# Table-top coffee-serving robot arm

**Who and why**
- A rental firm places coffee stands at fairs and in lobbies. It needs a six-axis arm that holds a paper cup under the machine and sets it down for the guest.
- Between events the units are carried, knocked, stored and lent for other light jobs.

**Performance**
- Reach 550 mm from the first axis to the wrist centre; payload 3 kg at the tool face.
- Every axis reaches at least 250°/s.
- A full cup swings 150° in at most 3.5 s, its coffee leaning no more than 10°.
- Returns to a taught point within 0.2 mm.
- Sets the cup on the table that the arm stands on.

**Fits with**
- Cup: 250 ml, rim 77 mm, bottom 52 mm, height 97 mm.
- Tool face: ISO 9409-1-31.5-4-M5.
- Table: slots 20 mm apart with M8 nuts; screws may reach 15 mm below the surface.
- The firm's cabinet: six 200 V servo drives for multi-turn encoders, 24 V brake outputs.
- Rented tools need 24 V, 0.5 A and two signals on the arm.

**Size and mass**
- Base within 300 × 350 mm, cable plugs excluded.
- Everything ahead of the shoulder passes a 200 mm gap between machine and cup rack.
- At most 30 kg with its mounting parts, for two people to carry.

**Hard use**
- Coffee splashes and wet cloths; no cable outside the arm.
- A full-speed overrun at the first three axes must not scrap a main link or a gear.
- The arm stays up when power fails.
- Positions survive six months in storage.
- A replacement arm runs the taught program within 1 mm.
- A counter screen keeps guests out of the swing.

**Business**
- 300 a year for five years.
- Factory cost at most €9,000 without the cabinet, tooling included.

---

**1. What loads the joints**

The worst static case is the arm stretched level with 3 kg at the tool face. The face lies 0.67 m from the shoulder, so the payload alone asks 3 × 9.81 × 0.67 = 20 N m of J2. With the links' own weight the estimate is 53 N m. The cup swing hardly loads J1: at most 3.1 kg m² (estimated, stretched with 3 kg) × 1.44 rad/s² = 4.5 N m.

| Axis | Needs, N m | Drive rated / peak | Motor × ratio × 0.7 |
|---|---|---|---|
| J1 | 4.5 | 63 / 137 | 71 |
| J2 | 53 | 67 / 157 | 89 |
| J3 | 23 | 26 / 56 | 27 |
| J4, J5 | 5.5 | 10 / 30 | 18, 11 |
| J6 | 2.9 (3 kg, 100 mm off axis) | 5.4 / 19 | 11 |

The 0.7 is an assumed gear efficiency.

**2. Gears: no backlash, and not too slow**

At 0.75 m from the shoulder, 3 arcminutes of play moves the cup 0.65 mm. That rules out ordinary planetary gears against the 0.2 mm target, so all six axes get strain wave units. The motors turn at 6,000 rpm at most. A ratio of 160 would give 225°/s, too slow; 80 and 100 give 450 and 360°/s. The axes are rated at 300 to 375°/s.

**3. Motors beside the joints, to pass the gap**

A motor in line with the J3 gear would end 65 + 104 = 169 mm from the arm's mid-plane. Laid across the arm and joined by a belt, it stays under covers that end at 90 mm, so the upper arm is 180 mm wide. J1 to J5 are all driven this way, one to one, by 9 mm belts of 3 mm pitch. At J2's peak the belt pulls about 157 / 100 / 0.7 / 0.0267 = 84 N. J6 has room behind it in the wrist, so its motor is keyed straight into the gear.

**4. One side for belts, the other for wires**

Hollow gears at every joint would pass the wires simply, but they cost more. Only J1 and J4 get them, because there the harness must run along the axis. Acetal tubes keep it off the spinning shafts. J2, J3 and J5 use closed units in one cheek of a fork. In the other cheek a hollow steel stub carries a ball bearing (6810, 6808, 6806) and lets the harness through.

**5. Proportions**

The upper arm is 250 mm. The forearm is 268 mm along and 38 mm offset, which is 271 mm direct. With the shoulder 30 mm ahead of J1, reach is 551 mm. The shoulder height of 375 mm follows from the stack below it: J1 gear, turret floor, the J2 motor lying across, the deck, and the arm's barrel.

**6. Six cast links**

- Milling the upper arm from solid would start with a block of about 20 kg.
- Pressure dies for six links would have to pay back over 1,500 arms, and the closed hollows need sand cores anyway.
- Sand-cast A356-T6 should serve the cost aim best, which quotes must confirm. It asks for walls of about 5 mm, 1.2° of draft, 2 mm of stock on machined faces, and windows through which cores stand and tools reach.

The gear outputs are clamped by friction; a dowel only clocks each one. At J2, eight M8 at 17 kN hold 8 × 17,000 × 0.15 × 0.021 = 428 N m against 157. At J3, six M5 at 8 kN hold 97 N m against 56.

**7. Stops that are spent instead of the arm**

- **J1:** a turret lug meets a sleeved 10 mm pin of tough 42CrMo4 at 170.5°. Peak torque puts 137 / 0.065 = 2.1 kN on it, 34.5 mm above its root: 740 MPa. Bar of about 30 HRC yields near 800 MPa, so it should stay straight, but by under a tenth: the bar's yield point must be certified. An overrun bends it over. About 150 N m through 42° takes 110 J, against an estimated 80 J: 67 J from the stretched arm and the rest from its spinning drive.
- **J2 and J3:** hardened pins run in arc grooves between pads. J2 must lose about 61 J (estimated) in some 5 mm, a mean force of 12 kN. On a strut of 8.5 × 8 mm that is 180 MPa, too much for polyurethane. These pads are soft aluminium that upsets.
- **J5:** its energy is small, so polyurethane pads serve.
- **J4 and J6:** limited in software.

**8. Swapping arms between tables**

A 250 × 250 × 15 mm aluminium plate stays on the table. Its four M8 screws stand on a 220 mm square, eleven slot pitches, and reach 12 mm down. The arm drops onto a round pin and a diamond pin 152 mm apart and takes four M8. J2's peak, taken across the diagonal, puts about 157 / 0.191 = 0.8 kN on one of them.

After a repair, 4 mm pins lock J1, J2, J3 and J5 in known positions; J4 takes a gauge in two 3 mm holes, and J6 one between a 3 mm hole and the tool flange's dowel hole. An AA lithium cell keeps the turn counts. Six encoders draw 0.18 mA, or 0.8 Ah in six months. The cell sits on its own rear lid.

**9. Holding the cup without a gripper**

A powered gripper would need wires across J6. A passive fork works with the cup's taper: it slides round the cup low down, through a 68 mm mouth, then rises until the cup sits at 71.5 mm diameter and can't slip out forwards. In the set-down pose the cup's foot is 1 mm above the table. The fork then sinks 30 mm and backs away.

**10. Wires, splashes and covers**

- Two rear sockets carry power and signals. The harness has 360 mm of free length at J1 and parts at two plug pairs under the elbow cover.
- Across J4 and J5 the encoder pairs are twisted but unscreened, because a screen would not bear the twist.
- An M8 socket on the forearm serves tools.
- Covers are moulded in flame-retardant ABS, 2.5 mm thick, on foam gaskets. Pips round the screws set the squeeze, so a hard-driven screw can't crush the foam.

**Making**

- Links: sand cast, heat-treated at the foundry, milled, powder coated.
- Covers: injection moulded, painted. Cup holder: printed in nylon powder.
- Caps, stubs, shafts, tubes, J6 motor plate, nose ring and tool flange: turned. The input shafts are also hardened under the seal and ground.
- Driven pulleys: sawn from toothed bar, then bored true to the teeth.
- Motor plates of J1 to J5, brackets and lids: laser cut. J3, J4 and J5 share one motor plate; J3 and J5 share one pulley and input shaft.
- Bought: gears, motors with brakes, belts, motor pulleys, bearings, seals, connectors, guard switches.

**Assembly and service**

1. Build the motors on their plates, and the closed gears with cap, shaft and pulley.
2. Fit the J1 gear, motor and belt in the base; screw the turret down through its hatch.
3. Slide the upper arm between the cheeks. Insert the J2 gear from outside, then the stop pin, bearing and stub. Loop the J2 belt on with the motor plate loose, draw the plate back and tighten. Hang the elbow likewise, belt included.
4. Fit the J4 gear, motor and belt, with the motor's pulley last; tension the belt, close the chin cover and screw on the forearm.
5. Build the wrist with its J6 drive, and hang it in the forearm's fork as the elbow was hung.
6. Thread the harnesses; with the foot held down, test earth, brakes and stops; pin the axes; close the other covers.
7. Bolt the arm to its plate and fit the holder.

The J1 belt is tensioned from outside on the standing arm. A new J1 belt needs the arm off its plate.

**Check against the brief**

- Reach: met, 551 mm.
- Payload: met for static load at rated torque. J3 is the tightest, 23 of 26 N m, and about 25.5 with the load 85 mm further out, which isn't shown until the parts are weighed. For moving loads, J3's mean torque over a work cycle has to be worked out.
- Speed: met, 300°/s at the slowest axis.
- Cup swing: time met, 152° in 3.4 s. The controller runs every move with a full cup on a raised-cosine speed curve. In the swing this peaks at 2 × 2.65 / 3.4 = 1.56 rad/s: 1.56² × 0.59 = 1.4 m/s², a steady lean of 8.3°; sloshing at start and stop is to be tested. A half-sine curve over 2.8 s would start with 1.7 × 0.59 = 1.0 m/s² at once, which can throw the coffee to about twice its steady 5.8°, past 10°.
- Return within 0.2 mm: to be tested.
- Cup on the table: met.
- Cup, tool face and table: met; screws reach 12 mm down.
- Cabinet: met for 200 V motors with multi-turn encoders and 24 V brakes. The firm must still say which encoder protocol its drives read.
- Tool supply: met at the forearm, but a tool's lead crosses J5 and J6 outside the arm. To hide it, J6 would need a hollow gear with its motor set aside. One like J4's weighs 0.7 kg against 0.3 kg now and adds 0.4 × 9.81 × 0.39 = 1.5 N m to J3: about 24.5 of 26 N m, to be checked on weighed parts, and 27, too much, with the load 85 mm further out. Does the firm want to pay for that, or accept the lead?
- Base: met, 250 × 305 mm. Gap: met ahead of the turret's cheeks with J4 straight, 180 mm. The cheeks are 200 mm wide but end 92 mm ahead of J1, short of the gap. With J4 turned by 31°, the bent wrist would carry the cup's rim about 150 mm to one side, and arm and cup together would need more than 200 mm. So the machine stands with its spout straight ahead of the arm, 649 mm from J1, and the cup comes 109 mm straight back before J1 turns. Its rim then still reaches 596 mm ahead, so machine and rack must begin at least 610 mm ahead of J1.
- Mass: estimated at 23.5 to 27 kg with the plate; to be weighed.
- Splashes, and knocks between events: to be tested. No cable outside: met for the arm's own wiring, missed for a tool's lead.
- Overrun: to be tested. The J2 pads take about 64 J against 61, too thin a margin on an estimate: they need a larger strut before release. J3's pads and the shock through the gears have yet to be calculated. Pads or pin and the support bearing are changed afterwards, and the gear is inspected.
- Power failure: to be tested; J2's brake must hold 53 / 100 = 0.53 N m.
- Storage: to be tested; 0.8 Ah is well within an AA lithium cell's 2.4 Ah or so.
- Replacement within 1 mm: to be tested.
- Screen: missed so far. The arm has no contact sensing, so it must not run without the counter screen. Two guard switches come with each arm. The one on the screen doesn't notice a hand that reaches in for the cup, so the other is for a flap over the guest's opening. Both lie in series in the circuit of the cabinet's safety relay and cut drives and brake current, on other jobs too. The flap has to be worked out on the firm's screen: a hand may go in at 2 m/s, 200 mm in 0.1 s, so the flap's distance from the cup's way follows from the arm's stopping time, which is to be measured.
- Cost: not costed; prices for gears, motors, castings and tooling must be set against the €9,000 before release. Sand casting, closed gears at four joints and shared parts serve it.

Also open: cable life at J1 to J5, encoder noise beyond the elbow, and every gear seat against the supplier's drawing before patterns are cut.

The model that follows doesn't have these yet:
- Flap over the guest's opening: it holds up the release.
- The two guard switches: they must be chosen and added to the parts list.
- Larger strut on the J2 stop pads: it must be sized and drawn before release.
- Hidden tool lead: the firm must answer before release, as a hollow J6 gear would change the wrist's casting.

design.py (build123d, millimetres) builds the pieces and their assembly, and ends with product, the parts list, where each made piece names the folder of its shop programs. Its other words: bodies: what moves as one, the first standing still; joins: how the copies of a body hold; joints: a tree, each at 0 in the pose drawn; couples: gears, screws, belts and cables; order: each copy with the way it comes from, and how far; show: about six seconds of the product at work; stands: false if it is held, hung or bolted down; mounted: what a wall, door or bench holds; yearly: how many are made in a year; spec: the ratings, loads, sizes and flows of such a product; drives: what moves each axis; tools: tool points with their payload; harnesses: wires and cables with their ends, holds and runs, cut to length. Part 1 of 4:

FILE: design.py
"""Table-top six-axis arm, 550 mm reach and 3 kg payload, with a holder for paper cups."""

import math
from collections import defaultdict, namedtuple
from functools import cache

from build123d import *


def polar(radius, angle, centre=(0, 0)):
    return centre[0] + radius * math.cos(math.radians(angle)), centre[1] + radius * math.sin(math.radians(angle))


# ---------------------------------------------------------------- axes and pose
SHOULDER = (30, 375)  # J2, ahead of J1 and above the foot
UPPER_ARM = 250  # J2 to J3
ELBOW_OFFSET = 38  # J3 to the J4 axis
FOREARM = 268  # J3 to the wrist centre, along J4
FLANGE_FACE = 147  # wrist centre to the tool face
POSE = {"J1": 52, "J2": 70, "J3": 84, "J4": 0, "J5": -64, "J6": 0}  # under the spout, with J4 straight to pass the gap
TRAVEL = {"J1": (-170, 170), "J2": (-84, 141), "J3": (-52, 145), "J4": (-200, 200), "J5": (-120, 120), "J6": (-360, 360)}
MASTERING = {"J1": 72, "J2": 0, "J3": 0, "J4": -90, "J5": 0, "J6": 0}  # the pose in which each axis is pinned to set its encoder
SERVING = [((0, -12, 32, 0, -20, 0), 1),  # the cup comes straight back from the spout, upright all the way
           ((-22, -22, 24, 0, -2, 0), 1.6),  # up and clear of the machine
           ((-174, -22, 24, 0, -2, 0), 3.4),  # round to the guest; on a raised-cosine speed curve the coffee leans 8 degrees at most
           ((-174, 32, -22, 0, -10, 0), 1.4)]  # down to the table; the fork would then sink 30 and back off the cup

# ---------------------------------------------------------------- common sizes
DRAFT = math.tan(math.radians(1.2))
STOCK = 2  # on the machined faces of castings
WALL = 5
COVER_WALL = 2.5
SKIRT = 1.2  # upright band at a cover's rim
GASKET_T, GASKET_GAP, GASKET_W = 1, 0.7, 4  # foam, free and squeezed
RUBBER_GAP = 0.85  # the same thickness of solid rubber, squeezed under a flat lid
LEAD = 0.5  # lead-in chamfer
FIT = 0.02  # clearance on the diameter of a pilot
SLIP = 0.03  # a dowel is pressed into one piece; its hole in the other takes an oversize reamer
GAP = 1.5  # between two links
PITCH = {2.5: 0.45, 3: 0.5, 4: 0.7, 5: 0.8, 6: 1, 8: 1.25, 10: 0.75, 20: 1.5}
CLEAR = {2.5: 2.9, 3: 3.4, 4: 4.5, 5: 5.5, 6: 6.6, 8: 9}
HEAD = {2.5: 4.5, 3: 5.5, 4: 7, 5: 8.5, 6: 10, 8: 13}  # ISO 4762
KEY_FLATS = {2.5: 2, 3: 2.5, 4: 3, 5: 4, 6: 5, 8: 6}
WASHER = {3: (3.2, 7, 0, 0.5), 4: (4.3, 9, 0, 0.8), 5: (5.3, 10, 0, 1), 8: (8.4, 15, 0, 1.6)}  # ISO 7089; M8 to ISO 7092
HEAVY_WASHER = (4.3, 12, 0, 1.6)  # DIN 7349
LOCK_WASHER = (4.3, 8, 0, 0.5)  # DIN 6798 A

# ---------------------------------------------------------------- outer shapes
# An outline is a taut line round circles (x, y, radius), anticlockwise; a negative radius is a hollow.
PLATE_SIDE, PLATE_T, PLATE_SCREWS = 250, 15, 220
TABLE_TOP = 12  # the plate's screws reach this far into the table's slots
FOOT_SIDE, FOOT_T, FOOT_CORNER, FOOT_BOLTS = 170, 14, 18, 135
COLUMN_R, COLUMN_TOP = 80, 174
BOX_BACK, BOX_TOP = 160, 136  # connector box
BOX = [(49, 10, 7), (49, BOX_BACK - 3, 7), (-49, BOX_BACK - 3, 7), (-49, 10, 7)]

FORK = 47.5  # half the gap between the cheeks of turret and upper arm
BARREL = FORK - GAP
DRUM_R, DRUM_BOTTOM, DRUM_TOP, DRUM_ROUND, DRUM_BLEND = 78, 176, 297, 36, 40
LUG_W = 5
DECK_FRONT, DECK_SLOPE, DECK_ROUND = (46, 298), 6, 38
TURRET_RIM, TURRET_SIDE, CHEEK_R = 80, 100, 62
TURRET_WAIST = [(-80, 332, -40), (-36, 284, 24)]  # the rear flank gives way to the upper arm's tail
TURRET = [(*SHOULDER, CHEEK_R), *TURRET_WAIST, (-38, 199, 22), (26, 199, 22), (129, 258, -80)]
TURRET_FACE = [(*SHOULDER, 38), (-76, 345, -58), (20, 280, 55), (-24, 207, 12), (16, 207, 12), (129, 258, -98)]

BARREL_R = 50
ARM_RIM, ARM_SIDE, ARM_SLOPE = 72, 90, 21
ARM = [(UPPER_ARM, 0, 53), (145, 24, 68), (87, 50, 12), (91, 21, 12), (70, -196, -200)]
ARM_FACE = [(UPPER_ARM, -4, 37), (141, 18, 63), (88, 52, 7), (93, 25, 7), (100, -137, -152)]
NECK = [(0, 0, BARREL_R), (112, -127, -116), (122, 28, 36)]
ELBOW_SWEEP = 94  # radius that the elbow needs in the fork, up to its stops

NOSE_R, NOSE_END, ELBOW_BACK = 45, 82, -67
CHIN_FACE, CHIN_END = 53, 70
CHIN_Z, CHIN_R, ELBOW_BARREL_R = -24, 37, 45
SLANT_TIP, SLANT = (-8, ELBOW_OFFSET + NOSE_R), 40  # face of the rear cover

NECK_START = NOSE_END + GAP - FOREARM
FORE_RIM, FORE_SIDE, WRIST_FORK, FORK_ROOT = 46, 64, 32.5, -65
NECK_RIB, NECK_RIB_TOP = (36, 8), 48
FORE = [(5, 0, 41), (-85, 637, -600), (-148, 31, 7), (-148, -31, 7), (-85, -637, -600)]
FORE_GAP = [(FORK_ROOT, 46, 8), (FORK_ROOT - 6, 31, -6), (FORK_ROOT - 12, -20.5, -12), (FORK_ROOT - 11, -52, 8), (56, -52, 8), (56, 46, 8)]
FORE_RELIEF, RELIEF_SIDE = [(-55, 10, 8), (-78, -21, -6), (-85, -52, 8), (-55, -52, 8)], 20  # room for the wrist's box beyond its stop
PLUG_SEAT = -72.5
FORE_FACE = [(3, 0, 25), (-80, 622.5, -600), (-127, 15.5, 8), (-127, -15.5, 8), (-80, -622.5, -600)]

WRIST_R, WRIST_BARREL_R, WRIST_END = 30, 35.5, 107
WRIST_SIDE, WRIST_SOLE = WRIST_FORK - GAP, 35.5
CUP_AT, CUP_RIM, CUP_MOUTH, CUP_BOTTOM, CUP_HEIGHT = 85, 77, 73, 52, 97  # 250 ml paper cup

# ---------------------------------------------------------------- drives
# Strain wave units. A closed unit has its input face on z = 0 and its output below; a hollow one sits on z = 0 with its output above.
# Flange, body, length, bolt circles and ratings follow the standard cup (CSF-2UH), flat (CSD-2UH) and hollow-shaft (SHF-2UH) patterns of each size.
# The units are ordered to this drawing: a short rigid wave generator, the pilots, a dowel hole in the output, the output threads of J1, J4 and J6,
# and the tapped flange of J5
Gear = namedtuple("Gear", "flange flange_t body length circle count thread out out_circle out_count out_thread spigot dowel dowel_r")
GEAR_25 = Gear(107, 10, 86, 46, 96, 8, 5, 73, 42, 8, 8, 67, (6, 16), 25)
GEAR_17 = Gear(79, 8, 63, 37, 71, 8, 4, 49.5, 27, 6, 5, 44, (5, 12), 16)
FLAT_17 = Gear(62, 15, 49.5, 26.5, 56, 10, 3, 38, 27, 8, 5, 44, (3, 8), 16)
FLAT_14 = Gear(55, 11, 42.5, 25, 49, 6, 3, 35, 28, 8, 2.5, 36, (3, 8), 14)
GEAR_BORE, OUT_PROUD, PILOT = 11, 3, 2.5
Hollow = namedtuple("Hollow", "flange flange_t body depth height end circle count thread out out_circle out_count out_thread bore shaft hub hub_circle teeth dowel dowel_r")
HOLLOW_25 = Hollow(115, 9, 90, 27.5, 21, 33.5, 102, 12, 4, 76, 57, 12, 4, 29, 35, 42, 35.5, 56, (5, 12), 28.5)
HOLLOW_14 = Hollow(74, 7, 54, 26, 19, 32.5, 64, 8, 3, 45, 34, 8, 3, 14, 18, 27, 20.5, 40, (3, 8), 17)

# Servo motors with the usual 60 and 40 mm flanges, and their plates.
Motor = namedtuple("Motor", "frame length flange_t corner pilot circle count thread shaft reach key key_l plate_t slots slot_thread")
MOTOR_400 = Motor(60, 112, 7, 80, 50, 70, 4, 5, 14, 30, 5, 25, 5, ((39, 15), (-39, 15), (-39, -15), (39, -15)), 4)
MOTOR_150 = Motor(40, 104, 6, 53, 30, 46, 2, 4, 8, 25, 2, 16, 4, ((26, 0), (-26, 0)), 3)
MOTOR_100, MOTOR_50 = MOTOR_150._replace(length=91), MOTOR_150._replace(length=78)
ENCODER_CAP, POWER_SOCKET, ENCODER_SOCKET = 22, 15.5, 5.5  # from the motor's rear
END_THREAD = 7  # depth of the M3 in the end of a motor's shaft
TENSION = 1.5  # travel of a motor plate each way

BELT_PITCH, BELT_W, BELT_LAND, BELT_BACK, BELT_TOOTH = 3, 9, 0.38, 0.8, (1.7, 1.15)  # HTD 3M
GROOVE_R, GROOVE_DEPTH, GROOVE_FLARE, TIP_R = 0.9, 1.28, 8, 0.3
PULLEY_HUB, LONG_HUB, PULLEY_FLANGE, PULLEY_FACE = 7.5, 11, 1.2, 10.3
TEETH = {"J1": HOLLOW_25.teeth, "J2": 56, "J3": 40, "J4": HOLLOW_14.teeth, "J5": 40}
BELT_TEETH = {"J1": 100, "J2": 134, "J3": 125, "J4": 85, "J5": 110}
CENTRES = {joint: (BELT_TEETH[joint] - teeth) * BELT_PITCH / 2 for joint, teeth in TEETH.items()}
PULLEY_WEB = 3
BELT_LEVEL = 12.5  # above a closed gear's input face
RING_WEB, RING_BELT, BELT_GUIDE = {"J1": 12, "J4": 5}, {"J1": 6.5, "J4": 0.2}, (42, 1)  # behind a hollow gear's hub
CAP_T, CAP_SPIGOT = 6, 4.5
J5_CAP, J5_CAP_CORNER, J5_CAP_CIRCLE = 64, 14, 71
O_RING, O_RING_DEPTH = 1.5, 1.15

# The input of a closed unit: a shaft in two bearings, a lip seal between these and the pulley, and a keyed hub that the end screw clamps.
# The rigid wave generator is centred without play: cap spigot and hub seat are k5 in H6, so it lies within 0.015 of the axis.
Annulus = namedtuple("Annulus", "bore outer width")
Key = namedtuple("Key", "width length depth at")  # DIN 6885
Input = namedtuple("Input", "prefix bearing circlip seal neck head circle seat hub_end key washer screw")
SMALL_INPUT = Input("", Annulus(10, 22, 6), (23, 1), Annulus(13, 19, 3), 27.5, 23.5, 17.5, 8, -12, Key(2, 8, 1.2, -6.5), (12, 3), (3, 8))  # J3 and J5
LARGE_INPUT = Input("J2 ", Annulus(15, 28, 7), (29.4, 1.2), Annulus(18, 24, 3), 35, 30, 24, 14, -19, Key(5, 12, 3, -11), (20, 4), (5, 12))
FIRST_BEARING, SEAL_GAP, HEAD_GAP, HEAD_T = -2, 0.2, 0.6, 3.2
MOTOR_SEAL, MOTOR_SEAL_AT = Annulus(8, 15, 3), 4  # in the J6 plate

# Beside each stub a hardened pin stands in the cheek. It runs in an arc groove of the next link, between two pads.
# The pads of J2 and J3 are struts of soft aluminium: an overrun upsets them, and they stop arm and motor before the links meet. Those of J5 are of polyurethane.
Pad = namedtuple("Pad", "name length thickness strut")
Stub = namedtuple("Stub", "flange circle pilot journal seat shoulder bore reach pin groove stop_at zero_at pad")
TURRET_STUB = Stub(92, 81, 66, 50, 65, 59, 44, 31, (10, 40), 10, 45, 260, Pad("Shoulder stop pad", 22, 8, 8.5))
ARM_STUB = Stub(81, 70, 54, 40, 52, 46, 33, 21, (10, 28), 8, 45, 260, Pad("Stop pad", 22, 6, 7))
WRIST_STUB = Stub(66, 56, 43, 30, 42, 38, 24, 10, (8, 18), 9, 180, 335, Pad("Wrist stop pad", 6, 8, None))
STUB_T, STUB_SCREWS, STUB_THREAD, BEARING_W, WAVE_GAP = 4, 20, 10, 7, 1
STOP_PLAY, STRUT_OFFSET, GROOVE_FLOOR, OVERRUN = 1, 0.8, 4, 0.5
ZERO_PIN, ZERO_PIN_DEPTH, GAUGE_PIN = 4, 5, 3

# J1 stops on a tough pin that stands free in a groove. The drive's peak torque leaves it straight; an overrun bends it over at about 5 kN,
# which takes 100 J by 42 degrees, where the stretched arm brings 67 J at full speed and load. Bent pins and upset pads are changed.
J1_SEAT, J1_BOSS, J1_MOTOR_FACE, J1_STOP_R = 180, 117, 116, 65
STOP_PIN, STOP_PIN_TIP, STOP_PIN_DEPTH, STOP_ROOT, STOP_SWING = 10, 8, 32, 158, 13.5
STOP_LUG_W, BUFFER_AT, BUFFER = 9.5, 186, (7.6, 12, 0, 12)
J1_OUT, TURRET_FLOOR = J1_SEAT + HOLLOW_25.height, 209
SEAT, FLOOR = 57, 53.5  # machined seats and cast floors in the cheeks of turret and upper arm
J2_STUB_SEAT, J3_STUB_SEAT, J5_STUB_SEAT = BARREL + TURRET_STUB.reach, BARREL + ARM_STUB.reach, WRIST_SIDE + WRIST_STUB.reach
J2_BELT, J3_BELT = 251.5, 160  # direction from the gear to its motor
J2_MOTOR = polar(CENTRES["J2"], J2_BELT, SHOULDER)
J3_MOTOR = polar(CENTRES["J3"], J3_BELT, (UPPER_ARM, 0))
J2_OUT, J2_WEB = SEAT + GEAR_25.flange_t - GEAR_25.length, 9
J3_OUT, J3_WEB = SEAT + GEAR_17.flange_t - GEAR_17.length, 5
J4_SEAT, J4_MOTOR_FACE, J4_MOTOR = 76, 33, (0, ELBOW_OFFSET - CENTRES["J4"])
J4_OUT, J4_WEB = J4_SEAT + HOLLOW_14.height - FOREARM, 6
FORE_SEAT, FORE_FLOOR, J5_MOTOR_FACE, J5_MOTOR = 39, 37, 31, (-CENTRES["J5"], 0)
J5_OUT, J5_WEB = FORE_SEAT - FLAT_17.length, 5
J6_IN = WRIST_END + CAP_T
J6_OUT = J6_IN + FLAT_14.length
J6_CIRCLE, J6_DOWEL_CIRCLE, J6_DOWEL, NOSE_RING_END = 51, 52, (3, 8), 144
FLANGE_D, FLANGE_CIRCLE, FLANGE_RECESS = 40, 31.5, (20, 6)  # ISO 9409-1-31.5-4-M5

BRACKET_T, BRACKET_L, BRACKET_W, BRACKET_HOLES = 1.5, 55, 8, [(-11, 5), (-11, -5)]
BRACKET_FOOT, BRACKET_HEAD, BRACKET_TIE = (16, 19), (4, 13), 47
CLIP_T, CLIP_W, CLIP_REACH = 1.2, 10, 8
POST_FLATS, POST_H, POST_STUD, POST_THREAD = 7, 8, 8, 5

NEAR = Plane.XZ  # the belt side of every link
FAR = Plane(origin=(0, 0, 0), x_dir=(1, 0, 0), z_dir=(0, 1, 0))  # the cable side
ABOVE = Plane.XY
BELOW = Plane(origin=(0, 0, 0), x_dir=(1, 0, 0), z_dir=(0, 0, -1))
AHEAD = Plane.YZ
BEHIND = Plane(origin=(0, 0, 0), x_dir=(0, -1, 0), z_dir=(-1, 0, 0))


# ---------------------------------------------------------------- sketches and bodies that recur
def ring(circle, count, start=0, centre=(0, 0)):
    return [polar(circle / 2, start + 360 * k / count, centre) for k in range(count)]


def corners(width, height, centre=(0, 0)):
    return [(centre[0] + i * width / 2, centre[1] + j * height / 2) for i, j in ((1, 1), (-1, 1), (-1, -1), (1, -1))]


def oblong(width, height, radius, centre=(0, 0)):
    return [(x, y, radius) for x, y in corners(width - 2 * radius, height - 2 * radius, centre)]


def over(points):
    """The same points, seen from the other side."""
    return [(x, -y) for x, y in points]


def shifted(points, centre, angle=0):
    return [polar(math.hypot(x, y), angle + math.degrees(math.atan2(y, x)), centre) for x, y in points]


def sloped(point, angle):
    """The plane through (x, z) that rises toward +x by the angle."""
    c, s = polar(1, angle)
    return Plane(origin=(point[0], 0, point[1]), x_dir=(c, 0, s), z_dir=(-s, 0, c))


def outline(circles, inset=0):
    circles = [(x, y, r - inset) for x, y, r in circles]
    pairs = zip(circles, circles[1:] + circles[:1])
    normals = [math.degrees(math.atan2(b[1] - a[1], b[0] - a[0]) - math.acos((a[2] - b[2]) / math.dist(a[:2], b[:2]))) for a, b in pairs]
    with BuildSketch() as sketch:
        with BuildLine():
            for k, (x, y, r) in enumerate(circles):
                enter, leave, after = normals[k - 1], normals[k], circles[(k + 1) % len(circles)]
                sweep_angle = (leave - enter) % 360 if r > 0 else -((enter - leave) % 360)
                ThreePointArc(*(polar(r, enter + sweep_angle * part, (x, y)) for part in (0, 0.5, 1)))
                Line(polar(r, leave, (x, y)), polar(after[2], leave, after))
        make_face()
    return sketch.sketch.face()


def slab(circles, rows, plane=NEAR):
    """An outline carried through rows of (height, inset)."""
    with BuildPart() as body:
        loft([plane.offset(height) * outline(circles, inset) for height, inset in rows], ruled=True)
    return body.part


def prism(circles, low, high, plane=NEAR, inset=0, edge=0):
    with BuildPart() as body:
        extrude(plane.offset(low) * outline(circles, inset), amount=high - low, dir=plane.z_dir)
        if edge:
            fillet(body.faces().filter_by(plane).edges(), edge)
    return body.part


def drafted(circles, half, inset=0, edge=0):
    """An outline across a link, with draft both ways from the parting at y = 0."""
    with BuildPart() as body:
        add(slab(circles, [(-half, inset), (0, inset - half * DRAFT), (half, inset)]))
        if edge:
            fillet(body.faces().filter_by(NEAR).edges(), edge)
    return body.part


def posts(plane, points, d, root, tip):
    """Round bosses with draft; d is the diameter at the tip."""
    way = plane.z_dir * math.copysign(1, tip - root)
    return [Solid.make_cone(d / 2 + 1.5 * DRAFT * abs(tip - root), d / 2, abs(tip - root), Plane(plane.from_local_coords((*p, root)), z_dir=way)) for p in points]


def rods(plane, points, d, low, high):
    return [Solid.make_cylinder(d / 2, high - low, Plane(plane.from_local_coords((*p, low)), plane.x_dir, plane.z_dir)) for p in points]


def half_section(profile):
    """A face from corners (diameter, z); a third number is a corner's radius or, if negative, its chamfer."""
    with BuildSketch() as section:
        with BuildLine():
            Polyline([(p[0] / 2, p[1]) for p in profile], close=True)
        make_face()
        for d, z, size in (p for p in profile if len(p) == 3):
            corner = section.vertices().sort_by_distance((d / 2, z, 0))[0]
            fillet(corner, size) if size > 0 else chamfer(corner, -size)
    return section.sketch.face()


def turned(profile):
    with BuildPart() as body:
        revolve(Plane.XZ * half_section(profile), Axis.Z)
    return body.part


def sleeve(bore, outer, low, high):
    return turned([(bore, low), (outer, low), (outer, high), (bore, high)])


def barrel(radius, half):
    """A drum across a link, with draft both ways from the parting."""
    return NEAR * turned([(0, -half), (2 * radius, -half), (2 * (radius + half * DRAFT), 0), (2 * radius, half), (0, half)])


FULL = [(0, 0), (0.22, 0.04), (0.44, 0.13), (0.64, 0.3), (0.81, 0.52), (0.93, 0.76), (1, 1)]  # a cover's flank: height, way in
BEVEL = [(0, 0), (0.18, 0.08), (0.36, 0.23), (0.55, 0.41), (0.74, 0.6), (0.9, 0.79), (1, 1)]


def crown(rim, face, height, flank, wall=0):
    """A cover's body on z = 0, from its rim up to its flat face; with a wall, the room inside it."""
    sections = []
    for rise, way in flank:
        circles = [tuple(u + (v - u) * way for u, v in zip(a, b)) for a, b in zip(rim, face)]
        sections.append(Plane.XY.offset(SKIRT + rise * (height - SKIRT - wall)) * outline(circles, wall))
    with BuildPart() as body:
        loft(sections)
        extrude(sections[0], amount=SKIRT, dir=(0, 0, -1))
    return body.part


# ---------------------------------------------------------------- skins of the six links, as cast
# The foundry heat-treats them to T6 before they are machined.
DECK = sloped(DECK_FRONT, -DECK_SLOPE)
ELBOW_SLANT = sloped(SLANT_TIP, SLANT)
ARM_BACK = sloped((186, 85), -ARM_SLOPE)  # pad of the rating plate


def blended(body, other, radius, half):
    """Two bodies with a radius where they meet, cut off at y = +/- half."""
    with BuildPart() as both:
        add(body)
        add(other)
        fillet(both.edges(Select.NEW), radius)
        Box(1000, 2 * half, 1000, mode=Mode.INTERSECT)
    return both.part


def pulley_hood(wall):
    return Pos(0, CENTRES["J1"]) * turned([(0, BOX_TOP - 12), (74 - 2 * wall, BOX_TOP - 12), (72 - 2 * wall, 156 - wall, 8 - wall), (0, 156 - wall)])


@cache
def base_skin():
    top_r = COLUMN_R - (COLUMN_TOP - FOOT_T) * DRAFT
    near, far = FOOT_SIDE / 2 - FOOT_CORNER - 1, FOOT_SIDE / 2 - 3
    foot = [(far, near), (near, far), (-near, far), (-far, near), (-far, -near), (-near, -far), (near, -far), (far, -near)]
    with BuildPart() as skin:
        add(slab([(x, y, 3) for x, y in foot], [(-STOCK, 0), (FOOT_T, 0.5)], ABOVE))
        add(turned([(0, 0), (2 * COLUMN_R + 7, 0), (2 * COLUMN_R + 7, FOOT_T - 1), (2 * COLUMN_R, FOOT_T + 1, 4), (2 * top_r, COLUMN_TOP, 1.5),
                    (J1_BOSS + 1, COLUMN_TOP), (J1_BOSS, J1_SEAT + STOCK), (0, J1_SEAT + STOCK)]))
        with BuildPart() as box:
            add(slab(BOX, [(-STOCK, -1), (BOX_TOP, BOX_TOP * DRAFT - 1)], ABOVE))
            fillet(box.faces().sort_by(Axis.Z)[-1].edges(), 3)
        add(pulley_hood(0))
    return skin.part


def drum(wall=0):
    return turned([(0, 120), (2 * (DRUM_R - wall), 120), (2 * (DRUM_R - wall), DRUM_TOP - wall, DRUM_ROUND - wall), (0, DRUM_TOP - wall)])


@cache
def turret_skin():
    cheeks = drafted(TURRET, TURRET_RIM + 50, inset=50 * DRAFT)
    with BuildPart() as skin:
        add(blended(drum(), cheeks, DRUM_BLEND, TURRET_RIM + STOCK))
        add(drafted(oblong(10, 14, 2, (DRUM_R, DRUM_BOTTOM - 2)), LUG_W / 2))  # points to the zero plate in the mastering pose
        split(bisect_by=ABOVE.offset(DRUM_BOTTOM - STOCK), keep=Keep.TOP)
    return skin.part


@cache
def turret_gap():
    """The room between the cheeks, over the sloping deck."""
    return DECK * prism([(-128, 6, 6), (0, -DECK_ROUND, -DECK_ROUND), (50, -24, 6), (50, 144, 6), (-128, 144, 6)], -FORK, FORK, edge=3)


@cache
def arm_skin():
    with BuildPart() as skin:
        add(blended(drafted(ARM, ARM_RIM + STOCK), drafted(NECK, BARREL - 1, edge=4), 3, ARM_SIDE))
        add(slab(oblong(14, LUG_W, 2, (UPPER_ARM + 51, 0)), [(FORK - 2, -0.6), (ARM_RIM + STOCK, 0)], FAR))  # lug along the arm's line
        add(barrel(BARREL_R - 1, BARREL + STOCK))
        add(ARM_BACK * drafted(oblong(28, 11, 2, (0, STOCK - 5.5)), 26))
    return skin.part


@cache
def arm_gap():
    with BuildPart() as gap:
        add(rods(NEAR, [(UPPER_ARM, 0)], 2 * ELBOW_SWEEP, -FORK, FORK))
        fillet(gap.edges().filter_by(GeomType.CIRCLE), 4)
    return gap.part


def elbow_body(wall=0):
    """Nose and chin, rounded off behind and cut to the rear cover's slant."""
    back, end = ELBOW_BACK + wall, NOSE_END + STOCK - 5 * wall
    with BuildPart() as body:
        add(prism([(0, 8, CHIN_R), (0, CHIN_Z, CHIN_R)], back, CHIN_END, AHEAD, wall))
        add(drafted(oblong(200, 200, 5, (CHIN_FACE + STOCK - 10 * wall - 100, 0)), NOSE_R), mode=Mode.INTERSECT)
        fillet(body.faces().sort_by(Axis.X)[0].edges(), 13 - wall)
        add(AHEAD * Pos(0, ELBOW_OFFSET) * Rot(0, 0, -90) * turned([(0, back), (2 * (NOSE_R - wall), back, 33 - wall), (2 * (NOSE_R - wall), end), (0, end)]))
        split(bisect_by=ELBOW_SLANT.offset(STOCK - 2 * wall), keep=Keep.BOTTOM)
    return body.part


@cache
def elbow_skin():
    return blended(elbow_body(), barrel(ELBOW_BARREL_R, 60), 3, BARREL + STOCK)


@cache
def forearm_skin():
    neck = AHEAD * turned([(0, NECK_START - STOCK), (2 * NOSE_R, NECK_START - STOCK), (2 * NOSE_R, -146, 20), (68, -124), (0, -124)])
    with BuildPart() as skin:
        add(blended(drafted(FORE, FORE_RIM + 14), neck, 4, FORE_RIM + STOCK))
        add(slab(oblong(*NECK_RIB, 1, (NECK_START - 1.5 + NECK_RIB[0] / 2, 0)), [(NOSE_R - 2, -0.3), (NECK_RIB_TOP, 0)]))
    return skin.part


@cache
def forearm_gap():
    with BuildPart() as gap:
        add([prism(FORE_GAP, -WRIST_FORK, WRIST_FORK, edge=3), prism(FORE_RELIEF, -RELIEF_SIDE, RELIEF_SIDE, edge=2)])
    return gap.part


@cache
def wrist_skin():
    with BuildPart() as skin:
        add(blended(barrel(WRIST_BARREL_R - 0.4, 50), rods(AHEAD, [(0, 0)], 2 * WRIST_R, 0, WRIST_END + STOCK), 5, WRIST_SIDE + STOCK))
        add(drafted(oblong(96, 24, 3, (52, 12 - WRIST_SOLE - STOCK)), 17))
    return skin.part


# ---------------------------------------------------------------- machined features
# A cut lies in a plane: its points, its diameter, and the heights of its top and floor along the plane's normal.
#   face, window: all within the rounded rectangle on four points     groove: an arc through three points
#   slot: from point to point     contour: all outside the rounded rectangle on four points
#   pocket: round and milled     seat: round, bored to H7, with a lead-in     spot: round, with a flat-ended drill
#   hole, ream: through     dowel: reamed and blind     thread: tapped through     tap: tapped and blind     sink: countersunk
Cut = namedtuple("Cut", "kind name points d top floor")
Side = namedtuple("Side", "name plane cuts")
CENTRE = [(0, 0)]


def cones(plane, points, d, top, depth):
    return [Solid.make_cone(d / 2, d / 2 + depth, depth, Plane(plane.from_local_coords((*p, top - depth)), plane.x_dir, plane.z_dir)) for p in points]


def cutters(plane, cut):
    """The solids that a cut takes away, in groups whose members don't touch each other."""
    kind, _, points, d, top, floor = cut
    if kind in ("face", "window"):
        return [[prism([(x, y, d / 2) for x, y in points], floor, top + 1, plane)]]
    if kind == "contour":
        circles = [(x, y, d / 2) for x, y in points]
        return [[prism(circles, floor, top, plane, inset=-14) - prism(circles, floor, top, plane)]]
    if kind in ("groove", "slot"):
        with BuildPart() as groove:
            with BuildSketch(plane.offset(floor)):
                if kind == "groove":
                    SlotArc(Edge.make_three_point_arc(*points), d)
                else:
                    SlotCenterPoint((Vector(points[0]) + Vector(points[1])) / 2, points[0], d)
            extrude(amount=top + 1 - floor)
        return [[groove.part]]
    groups = [rods(plane, points, d, floor - (0.6 if kind in ("hole", "ream", "thread", "sink") else 0), top + 0.6)]
    if kind == "seat":
        groups.append(cones(plane, points, d, top, LEAD))
    if kind == "sink":
        groups.append(cones(plane, points, d, top, d / 2))
    if kind == "tap":
        groups.append(rods(plane, points, d - PITCH[d], floor - 3 * PITCH[d], top))
    if kind == "dowel":
        groups.append(rods(plane, points, d - 0.2, floor - 1, top))
    return groups


def machine(sides):
    """Takes the cuts of all sides out of the part that is being built."""
    for side in sides:
        for cut in side.cuts:
            for group in cutters(side.plane, cut):
                add(group, mode=Mode.SUBTRACT)


def faced(name, width, height, centre, level, stock=2 * STOCK):
    return Cut("face", name, corners(width - 18, height - 18, centre), 18, level + stock, level)


def gear_seat(gear, centre, start, top=SEAT + STOCK):
    return [Cut("pocket", "gear seat", [centre], gear.flange + 1, top, SEAT),
            Cut("seat", "gear bore", [centre], gear.body, SEAT, FORK - 0.5),
            Cut("thread", "gear screws", ring(gear.circle, gear.count, start, centre), gear.thread, SEAT, FORK)]


def on_stub(stub, angle, centre=(0, 0)):
    """A point of a stub's bolt circle, seen from the cable side."""
    return over([polar(stub.circle / 2, angle, centre)])


def stub_boss(stub, centre, floor, seat):
    with BuildPart() as boss:
        add(posts(FAR, over([centre]), stub.flange - 1, floor - 1, seat + STOCK))
        add(posts(FAR, on_stub(stub, stub.stop_at, centre), 1.9 * stub.pin[0], floor - 1, seat + STOCK))
    return boss.part


def stub_seat(stub, centre, seat, inner):
    kind, floor = ("tap", seat - STUB_THREAD) if seat - inner > STUB_THREAD + WALL else ("thread", inner)
    return [Cut("pocket", "stub seat", over([centre]), stub.flange + 2, seat + STOCK, seat),
            Cut("seat", "stub bore", over([centre]), stub.pilot, seat, inner - 0.5),
            Cut(kind, "stub screws", over(ring(stub.circle, 4, STUB_SCREWS, centre)), 4, seat, floor),
            Cut("ream", "stop pin", on_stub(stub, stub.stop_at, centre), stub.pin[0] - FIT, seat, inner),
            Cut("ream", "zero pin", on_stub(stub, stub.zero_at, centre), ZERO_PIN, seat, inner)]


def out_screws(gear):
    return ring(gear.out_circle, gear.out_count, 90 + 180 / gear.out_count)


def output_seat(gear, room, side, out, web):
    return [Cut("pocket", "room for the gear", CENTRE, room, side, out + PILOT),
            Cut("seat", "output pilot", CENTRE, gear.out, out + PILOT, out),
            Cut("hole", "output screws", out_screws(gear), CLEAR[gear.out_thread], out, out - web - STOCK),
            Cut("ream", "output dowel", [(0, gear.dowel_r)], gear.dowel[0] + SLIP, out, out - web - STOCK)]


def pad_arc(stub):
    """The angle from the end of a stop groove to the pin, where this touches the pad."""
    return math.degrees((2 * stub.pad.length - STOP_PLAY) / stub.circle)


def stop_ends(stub, joint, turn):
    """The angles of the two ends of the groove in which a stop pin runs."""
    return [stub.stop_at + turn + angle + way * (OVERRUN + pad_arc(stub)) for angle, way in zip(TRAVEL[joint], (-1, 1))]


def support_face(stub, side):
    """The inner face of the boss that holds a support bearing and a stop groove."""
    return side - stub.groove - GROOVE_FLOOR


def support_seat(stub, side, joint, under_heads, web, turn=0):
    low, high = stop_ends(stub, joint, turn)
    return [Cut("pocket", "cable way", CENTRE, stub.shoulder, side, support_face(stub, side) - STOCK),
            Cut("seat", "bearing seat", CENTRE, stub.seat, side, side - BEARING_W - WAVE_GAP),
            Cut("groove", "stop groove", [on_stub(stub, angle)[0] for angle in (low, (low + high) / 2, high)], stub.pin[0] + STOP_PLAY, side, side - stub.groove),
            Cut("dowel", "zero pin", on_stub(stub, stub.zero_at + turn + MASTERING[joint]), ZERO_PIN, side, side - ZERO_PIN_DEPTH),
            Cut("pocket" if under_heads > 50 else "spot", "face under the output screws", CENTRE, under_heads, STOCK - web, -web)]


def cheek_pocket(circles, way, floor, rim, screws, wall=4.5):
    """The room behind a side cover, less the bosses of its screws; way is 1 on the belt side and -1 on the cable side."""
    with BuildPart() as pocket:
        add(slab(circles, [(way * floor, wall + (rim - floor) * DRAFT), (way * (rim + 2 * STOCK), wall)]))
        fillet(pocket.faces().sort_by(Axis.Y)[-1 if way > 0 else 0].edges(), 2)
        add(posts(NEAR, screws, 8.5, way * (floor - 1), way * (rim + 3 * STOCK)), mode=Mode.SUBTRACT)
    return pocket.part


# ---------------------------------------------------------------- base
FOOT_HOLES = corners(FOOT_BOLTS, FOOT_BOLTS)
FOOT_SEAT = FOOT_T - 1.6
FOOT_DOWELS, DIAMOND_LAND = [(76, -44), (-76, -44)], 1  # a round pin and a diamond pin
J1_MOTOR = (0, CENTRES["J1"])
# The J1 belt is set on the standing robot: the motor's plate hangs on four screws through the box's roof, a spring balance
# draws it back by its eye through the connector window, and a plugged port looks on the belt's span
BASE_PLATE = [(40, 41, 6), (-40, 41, 6), (-40, 20, 6), (-24, -24, 8), (24, -24, 8), (40, 20, 6)]
BASE_PLATE_THREADS, BASE_PLATE_EYE = [(x, y) for x in (41, -41) for y in (20, 41)], ([(0, 39)], 6)
J1_PLATE_SCREWS, ROOF_SEAT = shifted(BASE_PLATE_THREADS, J1_MOTOR), BOX_TOP - 1.5
BELT_PORT, PORT_THREAD, PORT_SEAT, PORT_DEPTH = (-30, 140), 20, 63.5, 8
J1_PLATE_SEAT, SHELF = J1_MOTOR_FACE + MOTOR_400.plate_t, 85
EARTH_AT = (0, 56)
J1_STOP, J1_ZERO = (0, -J1_STOP_R), polar(J1_STOP_R, MASTERING["J1"])
STOP_GROOVE = [polar(J1_STOP_R, way * STOP_SWING - 90) for way in (1, 0, -1)]
BASE_BRACKET = BELOW.offset(-SHELF) * Pos(0, 27) * Rot(0, 0, -90)
PANEL_AT, PANEL, PANEL_T, PANEL_WINDOW = (0, -67), (100, 128), 3, (82, 110)  # connector plate
PANEL_SCREWS = [(x, y) for x in (-45.5, 45.5) for y in (-58, 0, 58)]


def bracket_holes(plane, place):
    return [tuple(plane.to_local_coords((place * Pos(x, y)).position))[:2] for x, y in BRACKET_HOLES]


BASE_SIDES = [
    Side("foot", BELOW, [
        faced("foot", 190, 280, (0, -40), 0, 5),
        Cut("hole", "foot bolts", FOOT_HOLES, CLEAR[8], 0, -FOOT_T),
        Cut("dowel", "foot dowels", over(FOOT_DOWELS), 6, 0, -8),
        Cut("spot", "motor bosses", over(J1_PLATE_SCREWS), 15, 1.5 - J1_PLATE_SEAT, -J1_PLATE_SEAT)]),
    Side("top", ABOVE, [
        faced("gear seat", 140, 140, (0, 0), J1_SEAT),
        Cut("seat", "gear bore", CENTRE, HOLLOW_25.body, J1_SEAT, 167),
        Cut("thread", "gear screws", ring(HOLLOW_25.circle, HOLLOW_25.count), HOLLOW_25.thread, J1_SEAT, 168),
        Cut("groove", "room for the stop pin", STOP_GROOVE, STOP_PIN + STOP_PLAY, COLUMN_TOP, STOP_ROOT),
        Cut("dowel", "stop pin", [J1_STOP], STOP_PIN, STOP_ROOT, STOP_ROOT - STOP_PIN_DEPTH),
        Cut("dowel", "zero pin", [J1_ZERO], ZERO_PIN, COLUMN_TOP, COLUMN_TOP - ZERO_PIN_DEPTH),
        Cut("spot", "washers of the motor plate", J1_PLATE_SCREWS, 16, BOX_TOP, ROOF_SEAT),
        Cut("hole", "motor plate", J1_PLATE_SCREWS, 4 + 2 * TENSION, ROOF_SEAT, J1_PLATE_SEAT),
        Cut("spot", "foot bolts", FOOT_HOLES, 15, FOOT_T, FOOT_SEAT)]),
    Side("flank", BEHIND, [
        Cut("spot", "belt port", [BELT_PORT], PORT_THREAD + 6, COLUMN_R - 4, PORT_SEAT),
        Cut("thread", "belt port", [BELT_PORT], PORT_THREAD, PORT_SEAT, PORT_SEAT - PORT_DEPTH)]),
    Side("back", FAR, [
        faced("connector face", 136, 160, PANEL_AT, BOX_BACK, 5),
        Cut("thread", "plate screws", shifted(PANEL_SCREWS, PANEL_AT), 3, BOX_BACK, BOX_BACK - 14)])]
BASE_INSIDE = Side("inside", BELOW, [
    Cut("thread", "cable bracket", bracket_holes(BELOW, BASE_BRACKET), 3, -SHELF, -SHELF - 7),
    Cut("thread", "earth screw", [EARTH_AT], 4, -SHELF, -SHELF - 7)])


@cache
def base_core():
    inner = 2 * (COLUMN_R - WALL)
    with BuildPart() as core:
        add(turned([(0, -5), (inner + 0.8, -5), (inner - 6.4, 168, 4), (HOLLOW_25.body - 2 * STOCK, 168), (HOLLOW_25.body - 2 * STOCK - 1, J1_SEAT + 5), (0, J1_SEAT + 5)]))
        add(slab(oblong(102, BOX_BACK - 30, 8, (0, BOX_BACK / 2 + 5)), [(-5, -1), (BOX_TOP - WALL - 3, 1.8), (BOX_TOP - WALL, 4)], ABOVE))
        add(pulley_hood(WALL))
        add(slab(oblong(130, 60, 5, (0, BOX_BACK - 14)), [(-6, 0), (WALL - 1, 0.3)], ABOVE), mode=Mode.SUBTRACT)  # floor of the connector box
        add(prism(oblong(*PANEL_WINDOW, 8, PANEL_AT), BOX_BACK - 20, BOX_BACK + 8, FAR))
        for way in (1, -1):  # pads for the motor plate
            add(prism(oblong(26, 37, 7, (46 * way, J1_MOTOR[1] + 30.5)), J1_PLATE_SEAT + 6, BOX_TOP - 1, ABOVE), mode=Mode.SUBTRACT)
        add(posts(ABOVE, J1_PLATE_SCREWS, 13, J1_PLATE_SEAT + 7, J1_PLATE_SEAT - 1.5), mode=Mode.SUBTRACT)
        add(posts(BEHIND, [BELT_PORT], PORT_THREAD + 12, COLUMN_R, PORT_SEAT - PORT_DEPTH), mode=Mode.SUBTRACT)
        add(prism([(x, y, STOP_PIN - 0.5) for x, y in reversed(STOP_GROOVE)], STOP_ROOT - 4, 169, ABOVE), mode=Mode.SUBTRACT)
        add(posts(ABOVE, [J1_STOP], 2 * STOP_PIN, STOP_ROOT, STOP_ROOT - STOP_PIN_DEPTH - 6) + posts(ABOVE, [J1_ZERO], 14, 169, 163), mode=Mode.SUBTRACT)
        add(prism(oblong(24, 50, 5, (0, -56)), SHELF, SHELF + 7, ABOVE), mode=Mode.SUBTRACT)  # shelf for the cable bracket
    return core.part


def make_base():
    with BuildPart() as base:
        add(base_skin())
        add(base_core(), mode=Mode.SUBTRACT)
        machine([*BASE_SIDES, BASE_INSIDE])
    return base.part


# ---------------------------------------------------------------- turret
TURRET_SCREWS = [*(polar(CHEEK_R - 5, angle, SHOULDER) for angle in (-27, 76, 165)), (-36.5, 313), (-49.5, 187.5), (37.5, 187.5), (53, 297)]
TEST_PORT, ZERO_BOSS = polar(53, -38, SHOULDER), 213
FLOOR_HUB, HUB_RUN_OUT = 88, 140  # the floor's hub reaches past the J1 pilot and tapers out toward the drum
J2_PLATE_SCREWS = shifted(MOTOR_400.slots, J2_MOTOR)
TURRET_BRACKET = FAR.offset(FLOOR + BRACKET_T) * Pos(32, -226) * Rot(0, 0, -90) * Rot(180, 0, 0)
TURRET_CLIP, TURRET_EARTH = (11, 314), (-19, 328)
HATCH_AT, HATCH, HATCH_T, HATCH_HOLE, HATCH_PAD = (-DECK_FRONT[0], 0), (82, 78), 2, 69, 0.5
HATCH_SCREWS = corners(62, 62)
J1_COLLAR, J1_COLLAR_SCREWS, J4_COLLAR, J4_COLLAR_SCREWS, COLLAR_T = 49, ring(42, 2), 28, ring(21, 2), 2  # of the cable tubes
TUBE_PLAY = 1.5
TURRET_SIDES = [
    Side("underside", BELOW, [
        faced("skirt", 180, 184, (0, 0), -DRUM_BOTTOM),
        Cut("pocket", "output pad", CENTRE, 92, STOCK + PILOT - J1_OUT, PILOT - J1_OUT),
        Cut("seat", "output pilot", CENTRE, HOLLOW_25.out, PILOT - J1_OUT, -J1_OUT),
        Cut("pocket", "room for the input shaft", CENTRE, J1_COLLAR - 2, -J1_OUT, -J1_OUT - 2),
        Cut("seat", "tube seat", CENTRE, HOLLOW_25.bore - TUBE_PLAY, -J1_OUT - 2, -TURRET_FLOOR - 2.5),
        Cut("hole", "output screws", out_screws(HOLLOW_25), CLEAR[4], -J1_OUT, -TURRET_FLOOR - STOCK),
        Cut("ream", "output dowel", [(0, -HOLLOW_25.dowel_r)], HOLLOW_25.dowel[0] + SLIP, -J1_OUT, -TURRET_FLOOR - STOCK),
        Cut("thread", "tube screws", J1_COLLAR_SCREWS, 3, -J1_OUT - 2, -TURRET_FLOOR - STOCK),
        Cut("ream", "zero pin", [(0, -J1_STOP_R)], ZERO_PIN, 1 - J1_OUT, -ZERO_BOSS)]),
    Side("belt side", NEAR, [
        faced("cover rim", 176, 288, (15, 306), TURRET_RIM),
        *gear_seat(GEAR_25, SHOULDER, J2_BELT, TURRET_RIM),
        Cut("spot", "motor bosses", J2_PLATE_SCREWS, 13, SEAT + 1.5, SEAT),
        Cut("thread", "motor plate", J2_PLATE_SCREWS, 4, SEAT, FORK),
        Cut("tap", "cover screws", TURRET_SCREWS, 3, TURRET_RIM, TURRET_RIM - 7.5)]),
    Side("cable side", FAR, [
        faced("cover rim", 176, 288, (15, -306), TURRET_RIM),
        *stub_seat(TURRET_STUB, SHOULDER, J2_STUB_SEAT, FORK),
        Cut("thread", "leak test port", over([TEST_PORT]), 4, FLOOR, FORK),
        Cut("tap", "cable clip and earth screw", over([TURRET_CLIP, TURRET_EARTH]), 4, TURRET_RIM, TURRET_RIM - 8.5),
        Cut("tap", "cover screws", over(TURRET_SCREWS), 3, TURRET_RIM, TURRET_RIM - 7.5)]),
    Side("top", ABOVE, [
        Cut("spot", "output screws", out_screws(HOLLOW_25), 11, TURRET_FLOOR + STOCK, TURRET_FLOOR),
        Cut("spot", "tube collar", CENTRE, J1_COLLAR + 1, TURRET_FLOOR + STOCK, TURRET_FLOOR)])]
TURRET_POCKET = Side("pocket", FAR, [Cut("thread", "cable bracket", bracket_holes(FAR, TURRET_BRACKET), 3, FLOOR, FORK)])
TURRET_PAD = Side("deck", DECK, [faced("hatch pad", HATCH[0] + 20, 80, HATCH_AT, HATCH_PAD, 2.5)])
TURRET_DECK = Side("deck", DECK, [Cut("thread", "hatch screws", shifted(HATCH_SCREWS, HATCH_AT), 3, HATCH_PAD, -7)])


@cache
def turret_core():
    floor = TURRET_FLOOR - 3
    with BuildPart() as core:
        add(drum(WALL))
        add(prism(TURRET, -FORK - 1, FORK + 1, inset=WALL - 1))
        Box(400, 2 * FORK, 1000, mode=Mode.INTERSECT)
        split(bisect_by=DECK.offset(-6), keep=Keep.BOTTOM)
        add([cheek_pocket(TURRET, way, FLOOR, TURRET_RIM, TURRET_SCREWS) for way in (1, -1)])
        split(bisect_by=ABOVE.offset(floor), keep=Keep.TOP)
        add(prism(oblong(64, 67, 6, J2_MOTOR), FORK - 8, FLOOR + 1))
        add(prism(oblong(47, 67, 4, J2_MOTOR), -FLOOR - 1, FORK))  # eases the deck over the motor
        add(prism([(36, 234, 5), (36, 288, 6), (-40, 294, 6), (-40, 217, 6), (12, 217, 6)], -FLOOR - 1, 8 - FORK))
        add(prism(oblong(30, 20, 4, (26, 232)), -FLOOR - 1, 8 - FORK))
        add(posts(NEAR, [SHOULDER], GEAR_25.flange - 1, FLOOR - 1, SEAT + STOCK) + posts(NEAR, J2_PLATE_SCREWS, 10.5, FLOOR - 1, SEAT + 1.5), mode=Mode.SUBTRACT)
        add([stub_boss(TURRET_STUB, SHOULDER, FLOOR, J2_STUB_SEAT), *posts(FAR, over([TURRET_CLIP, TURRET_EARTH]), 11, FLOOR - 1, TURRET_RIM + STOCK)], mode=Mode.SUBTRACT)
        add(turned([(0, floor - 1), (HUB_RUN_OUT, floor - 1), (HUB_RUN_OUT, floor), (FLOOR_HUB, TURRET_FLOOR + STOCK), (0, TURRET_FLOOR + STOCK)]), mode=Mode.SUBTRACT)
        add(rods(NEAR, [SHOULDER], GEAR_25.body - 2 * STOCK, FORK - 2, SEAT + 4) + rods(FAR, over([SHOULDER]), TURRET_STUB.pilot - 2 * STOCK, FORK - 2, J2_STUB_SEAT + 4))
        add(turned([(0, DRUM_BOTTOM - 5), (147, DRUM_BOTTOM - 5), (146, J1_OUT - 1, 1.5), (88, J1_OUT - 1), (87, J1_OUT - PILOT - STOCK), (23, J1_OUT - PILOT - STOCK), (22, TURRET_FLOOR + 3), (0, TURRET_FLOOR + 3)]))
        add(prism(oblong(20, STOP_LUG_W, 2, (-J1_STOP_R - 5, 0)), BUFFER_AT + 1, J1_OUT, ABOVE), mode=Mode.SUBTRACT)  # the lug that meets the stop pin
        add(posts(ABOVE, [(0, J1_STOP_R)], 12, floor - 1, ZERO_BOSS), mode=Mode.SUBTRACT)  # guides the zero pin
        add(turret_gap())
        add(prism(oblong(*HATCH, 10, HATCH_AT), -1, HATCH_PAD + STOCK, DECK), mode=Mode.SUBTRACT)
        add(rods(ABOVE, CENTRE, HATCH_HOLE, 280, 326))
    return core.part


def make_turret():
    with BuildPart() as turret:
        add(turret_skin())
        add(turret_core(), mode=Mode.SUBTRACT)
        machine([*TURRET_SIDES, TURRET_POCKET, TURRET_PAD, TURRET_DECK])
    return turret.part


# ---------------------------------------------------------------- upper arm
J3_AT = (UPPER_ARM, 0)
ARM_SCREWS = [polar(47.5, 60, J3_AT), (169, 82), (88, 56), (148, -6), polar(47.5, -125, J3_AT), polar(47.5, -33, J3_AT)]
J3_PLATE_SCREWS = shifted(MOTOR_150.slots, J3_MOTOR, J3_BELT - 90)
ARM_BRACKET = FAR.offset(FLOOR + BRACKET_T) * Pos(102, -31) * Rot(0, 0, -72) * Rot(180, 0, 0)
ARM_CLIP, ARM_EARTH = (187, 35), (182, 6)
RATING_PLATE, RATING_T, RATING_SCREWS = (25, 49), 1, [(0, 19), (0, -19)]
DRAIN, DRAIN_LEVEL = (58, 33), 21.5
UPRIGHT = -90  # the arm at J2 = 0
ARM_RECESS, BARREL_BOSS = (GEAR_25.body + 3, BARREL, J2_OUT), [(0, 0, BARREL_R - 0.5), (10, 56, 8)]

ARM_SIDES = [
    Side("belt side", NEAR, [
        faced("cover rim", 252, 170, (189, 20), ARM_RIM),
        faced("barrel", 104, 104, (0, 0), BARREL),
        *gear_seat(GEAR_17, J3_AT, J3_BELT),
        *output_seat(GEAR_25, *ARM_RECESS, J2_WEB),
        Cut("spot", "motor bosses", J3_PLATE_SCREWS, 12, SEAT + 1.5, SEAT),
        Cut("thread", "motor plate", J3_PLATE_SCREWS, 3, SEAT, FORK),
        Cut("tap", "cover screws", ARM_SCREWS, 3, ARM_RIM, ARM_RIM - 7.5)]),
    Side("cable side", FAR, [
        faced("cover rim", 252, 170, (189, -20), ARM_RIM),
        faced("barrel", 104, 104, (0, 0), BARREL),
        *stub_seat(ARM_STUB, J3_AT, J3_STUB_SEAT, FORK),
        *support_seat(TURRET_STUB, BARREL, "J2", 58, J2_OUT - J2_WEB, UPRIGHT),
        Cut("thread", "cable bracket", bracket_holes(FAR, ARM_BRACKET), 3, FLOOR, FORK),
        Cut("tap", "cable clip and earth screw", over([ARM_CLIP, ARM_EARTH]), 4, ARM_RIM, ARM_RIM - 8.5),
        Cut("tap", "cover screws", over(ARM_SCREWS), 3, ARM_RIM, ARM_RIM - 7.5)]),
    Side("underside", BELOW, [
        Cut("spot", "drain screw", [DRAIN], 9, DRAIN_LEVEL + 5, DRAIN_LEVEL),
        Cut("thread", "drain screw", [DRAIN], 4, DRAIN_LEVEL, DRAIN_LEVEL - 7)]),
    Side("back", ARM_BACK, [
        faced("plate pad", 44, 70, (0, 0), 0),
        Cut("thread", "plate screws", RATING_SCREWS, 3, 0, -9)])]


@cache
def arm_core():
    with BuildPart() as core:
        add(prism(ARM, -FORK, FORK, inset=WALL - 0.5, edge=3))
        add(rods(NEAR, [J3_AT], 2 * (ELBOW_SWEEP + WALL), -60, 60), mode=Mode.SUBTRACT)
        add(prism(NECK, WALL + 1 - BARREL, BARREL - 1 - WALL, inset=WALL - 0.5, edge=3))
        add([prism(BARREL_BOSS, J2_OUT - J2_WEB - 1.6, BARREL), prism(BARREL_BOSS, -BARREL, -support_face(TURRET_STUB, BARREL))], mode=Mode.SUBTRACT)
        add(posts(BELOW, [DRAIN], 13, DRAIN_LEVEL + 3, DRAIN_LEVEL - 7), mode=Mode.SUBTRACT)
        add([cheek_pocket(ARM, way, FLOOR, ARM_RIM, ARM_SCREWS) for way in (1, -1)])
        add(prism([(x, y, 6) for x, y in shifted(corners(32, 35), J3_MOTOR, J3_BELT - 90)], FORK - 4, FLOOR + 1))
        add(prism([(146, 24, 6), (152, 70, 8), (122, 72, 8), (94, 50, 7), (95, 36, 7), (132, 19, 6)], -FLOOR - 1, 4 - FORK))
        add(posts(NEAR, [J3_AT], GEAR_17.flange - 1, FLOOR - 1, SEAT + STOCK) + posts(NEAR, J3_PLATE_SCREWS, 8, FLOOR - 1, SEAT + 1.5), mode=Mode.SUBTRACT)
        add([stub_boss(ARM_STUB, J3_AT, FLOOR, J3_STUB_SEAT), *posts(FAR, over([ARM_CLIP]), 15, FLOOR - 1, ARM_RIM + STOCK)], mode=Mode.SUBTRACT)
        add(posts(FAR, over([ARM_EARTH]), 10, FLOOR - 1, ARM_RIM + STOCK), mode=Mode.SUBTRACT)
        add(rods(NEAR, [J3_AT], GEAR_17.body - 2 * STOCK, FORK - 2, SEAT + 4) + rods(FAR, [J3_AT], ARM_STUB.pilot - 2 * STOCK, FORK - 2, J3_STUB_SEAT + 4))
        add(rods(FAR, CENTRE, TURRET_STUB.shoulder - 2 * STOCK, 20, BARREL + 2 * STOCK))
        add(arm_gap())
    return core.part


def gear_recess(room, side, out):
    """The hollow that the pattern leaves for a gear's output."""
    return posts(NEAR, CENTRE, room - 2 * STOCK - 2, side + 2 * STOCK, out + PILOT + STOCK)[0]


def make_upper_arm():
    with BuildPart() as arm:
        add(arm_skin())
        add([arm_core(), gear_recess(*ARM_RECESS)], mode=Mode.SUBTRACT)
        machine(ARM_SIDES)
    return arm.part


# ---------------------------------------------------------------- elbow
J4_AT = (0, ELBOW_OFFSET)
J4_PLATE_SCREWS = shifted(MOTOR_100.slots, J4_MOTOR)
CHIN_TOP = ELBOW_OFFSET - NOSE_R + 3.5  # a flat under the nose leaves the gasket a land
CHIN_SCREWS = [(30, -10.5), (-30, -10.5), (0, -56)]
ELBOW_SCREWS = [(-16, 17.5), (-64.5, 25), (-64.5, -25), (-16, -17.5)]
ELBOW_OPENING = [(-33, 14, 8), (-44, 21, 11), (-62.5, 9, 8), (-62.5, -9, 8), (-46, -11, 11), (-33, -13, 8)]
ELBOW_EARTH = (-42, -28)
ELBOW_BRACKET = ELBOW_SLANT.offset(BRACKET_T) * Pos(-29, 0) * Rot(0, 180, 0)
ZERO_HOLE = (71, 0)  # in line with the hole in the forearm's neck in the mastering pose, for a gauge with two pins
ELBOW_RECESS = (GEAR_17.body + 3, BARREL, J3_OUT)
ELBOW_SIDES = [
    Side("gear side", NEAR, [faced("barrel", 108, 108, (0, 0), BARREL), *output_seat(GEAR_17, *ELBOW_RECESS, J3_WEB)]),
    Side("cable side", FAR, [faced("barrel", 108, 108, (0, 0), BARREL), *support_seat(ARM_STUB, BARREL, "J3", 38, J3_OUT - J3_WEB)]),
    Side("front", AHEAD, [
        faced("nose", 108, 108, J4_AT, NOSE_END),
        Cut("window", "flat under the nose", corners(40, 1, (0, CHIN_TOP - 9.5)), 18, NOSE_END, CHIN_FACE + STOCK),
        Cut("window", "chin face", corners(90, 48, (0, CHIN_TOP - 33)), 18, CHIN_FACE + STOCK, CHIN_FACE),
        Cut("pocket", "gear seat", [J4_AT], HOLLOW_14.flange + 3, NOSE_END, J4_SEAT),
        Cut("seat", "gear bore", [J4_AT], HOLLOW_14.body, J4_SEAT, J4_SEAT - 12.5),
        Cut("thread", "gear screws", ring(HOLLOW_14.circle, HOLLOW_14.count, 0, J4_AT), 3, J4_SEAT, J4_SEAT - 12),
        Cut("window", "room for motor and plate", corners(29, 22, (0, J4_MOTOR[1] - 5)), 15, CHIN_FACE, J4_MOTOR_FACE - 7.5),
        Cut("pocket", "room for the pulley", [(0, J4_MOTOR[1] + 1)], 44, CHIN_FACE, CHIN_FACE - 6),
        Cut("spot", "motor bosses", J4_PLATE_SCREWS, 15, CHIN_FACE, J4_MOTOR_FACE)]),
    Side("top", ABOVE, [Cut("dowel", "zero gauge", [ZERO_HOLE], GAUGE_PIN, ELBOW_OFFSET + NOSE_R, ELBOW_OFFSET + NOSE_R - ZERO_PIN_DEPTH)]),
    Side("slant", ELBOW_SLANT, [
        faced("cover face", 100, 110, (-36, 0), 0),
        Cut("thread", "cover screws", ELBOW_SCREWS, 3, 0, -7),
        Cut("thread", "earth screw", [ELBOW_EARTH], 4, 0, -7),
        Cut("thread", "cable bracket", bracket_holes(ELBOW_SLANT, ELBOW_BRACKET), 3, 0, -7)])]
ELBOW_INSIDE = Side("inside", FAR, [Cut("thread", "clip post", CENTRE, 4, J3_WEB - J3_OUT, -J3_OUT)])
ELBOW_CHIN = Side("chin", AHEAD, [Cut("tap", "motor plate", J4_PLATE_SCREWS, 3, J4_MOTOR_FACE, J4_MOTOR_FACE - 7.5),
                                  Cut("tap", "cover screws", CHIN_SCREWS, 3, CHIN_FACE, CHIN_FACE - 8)])
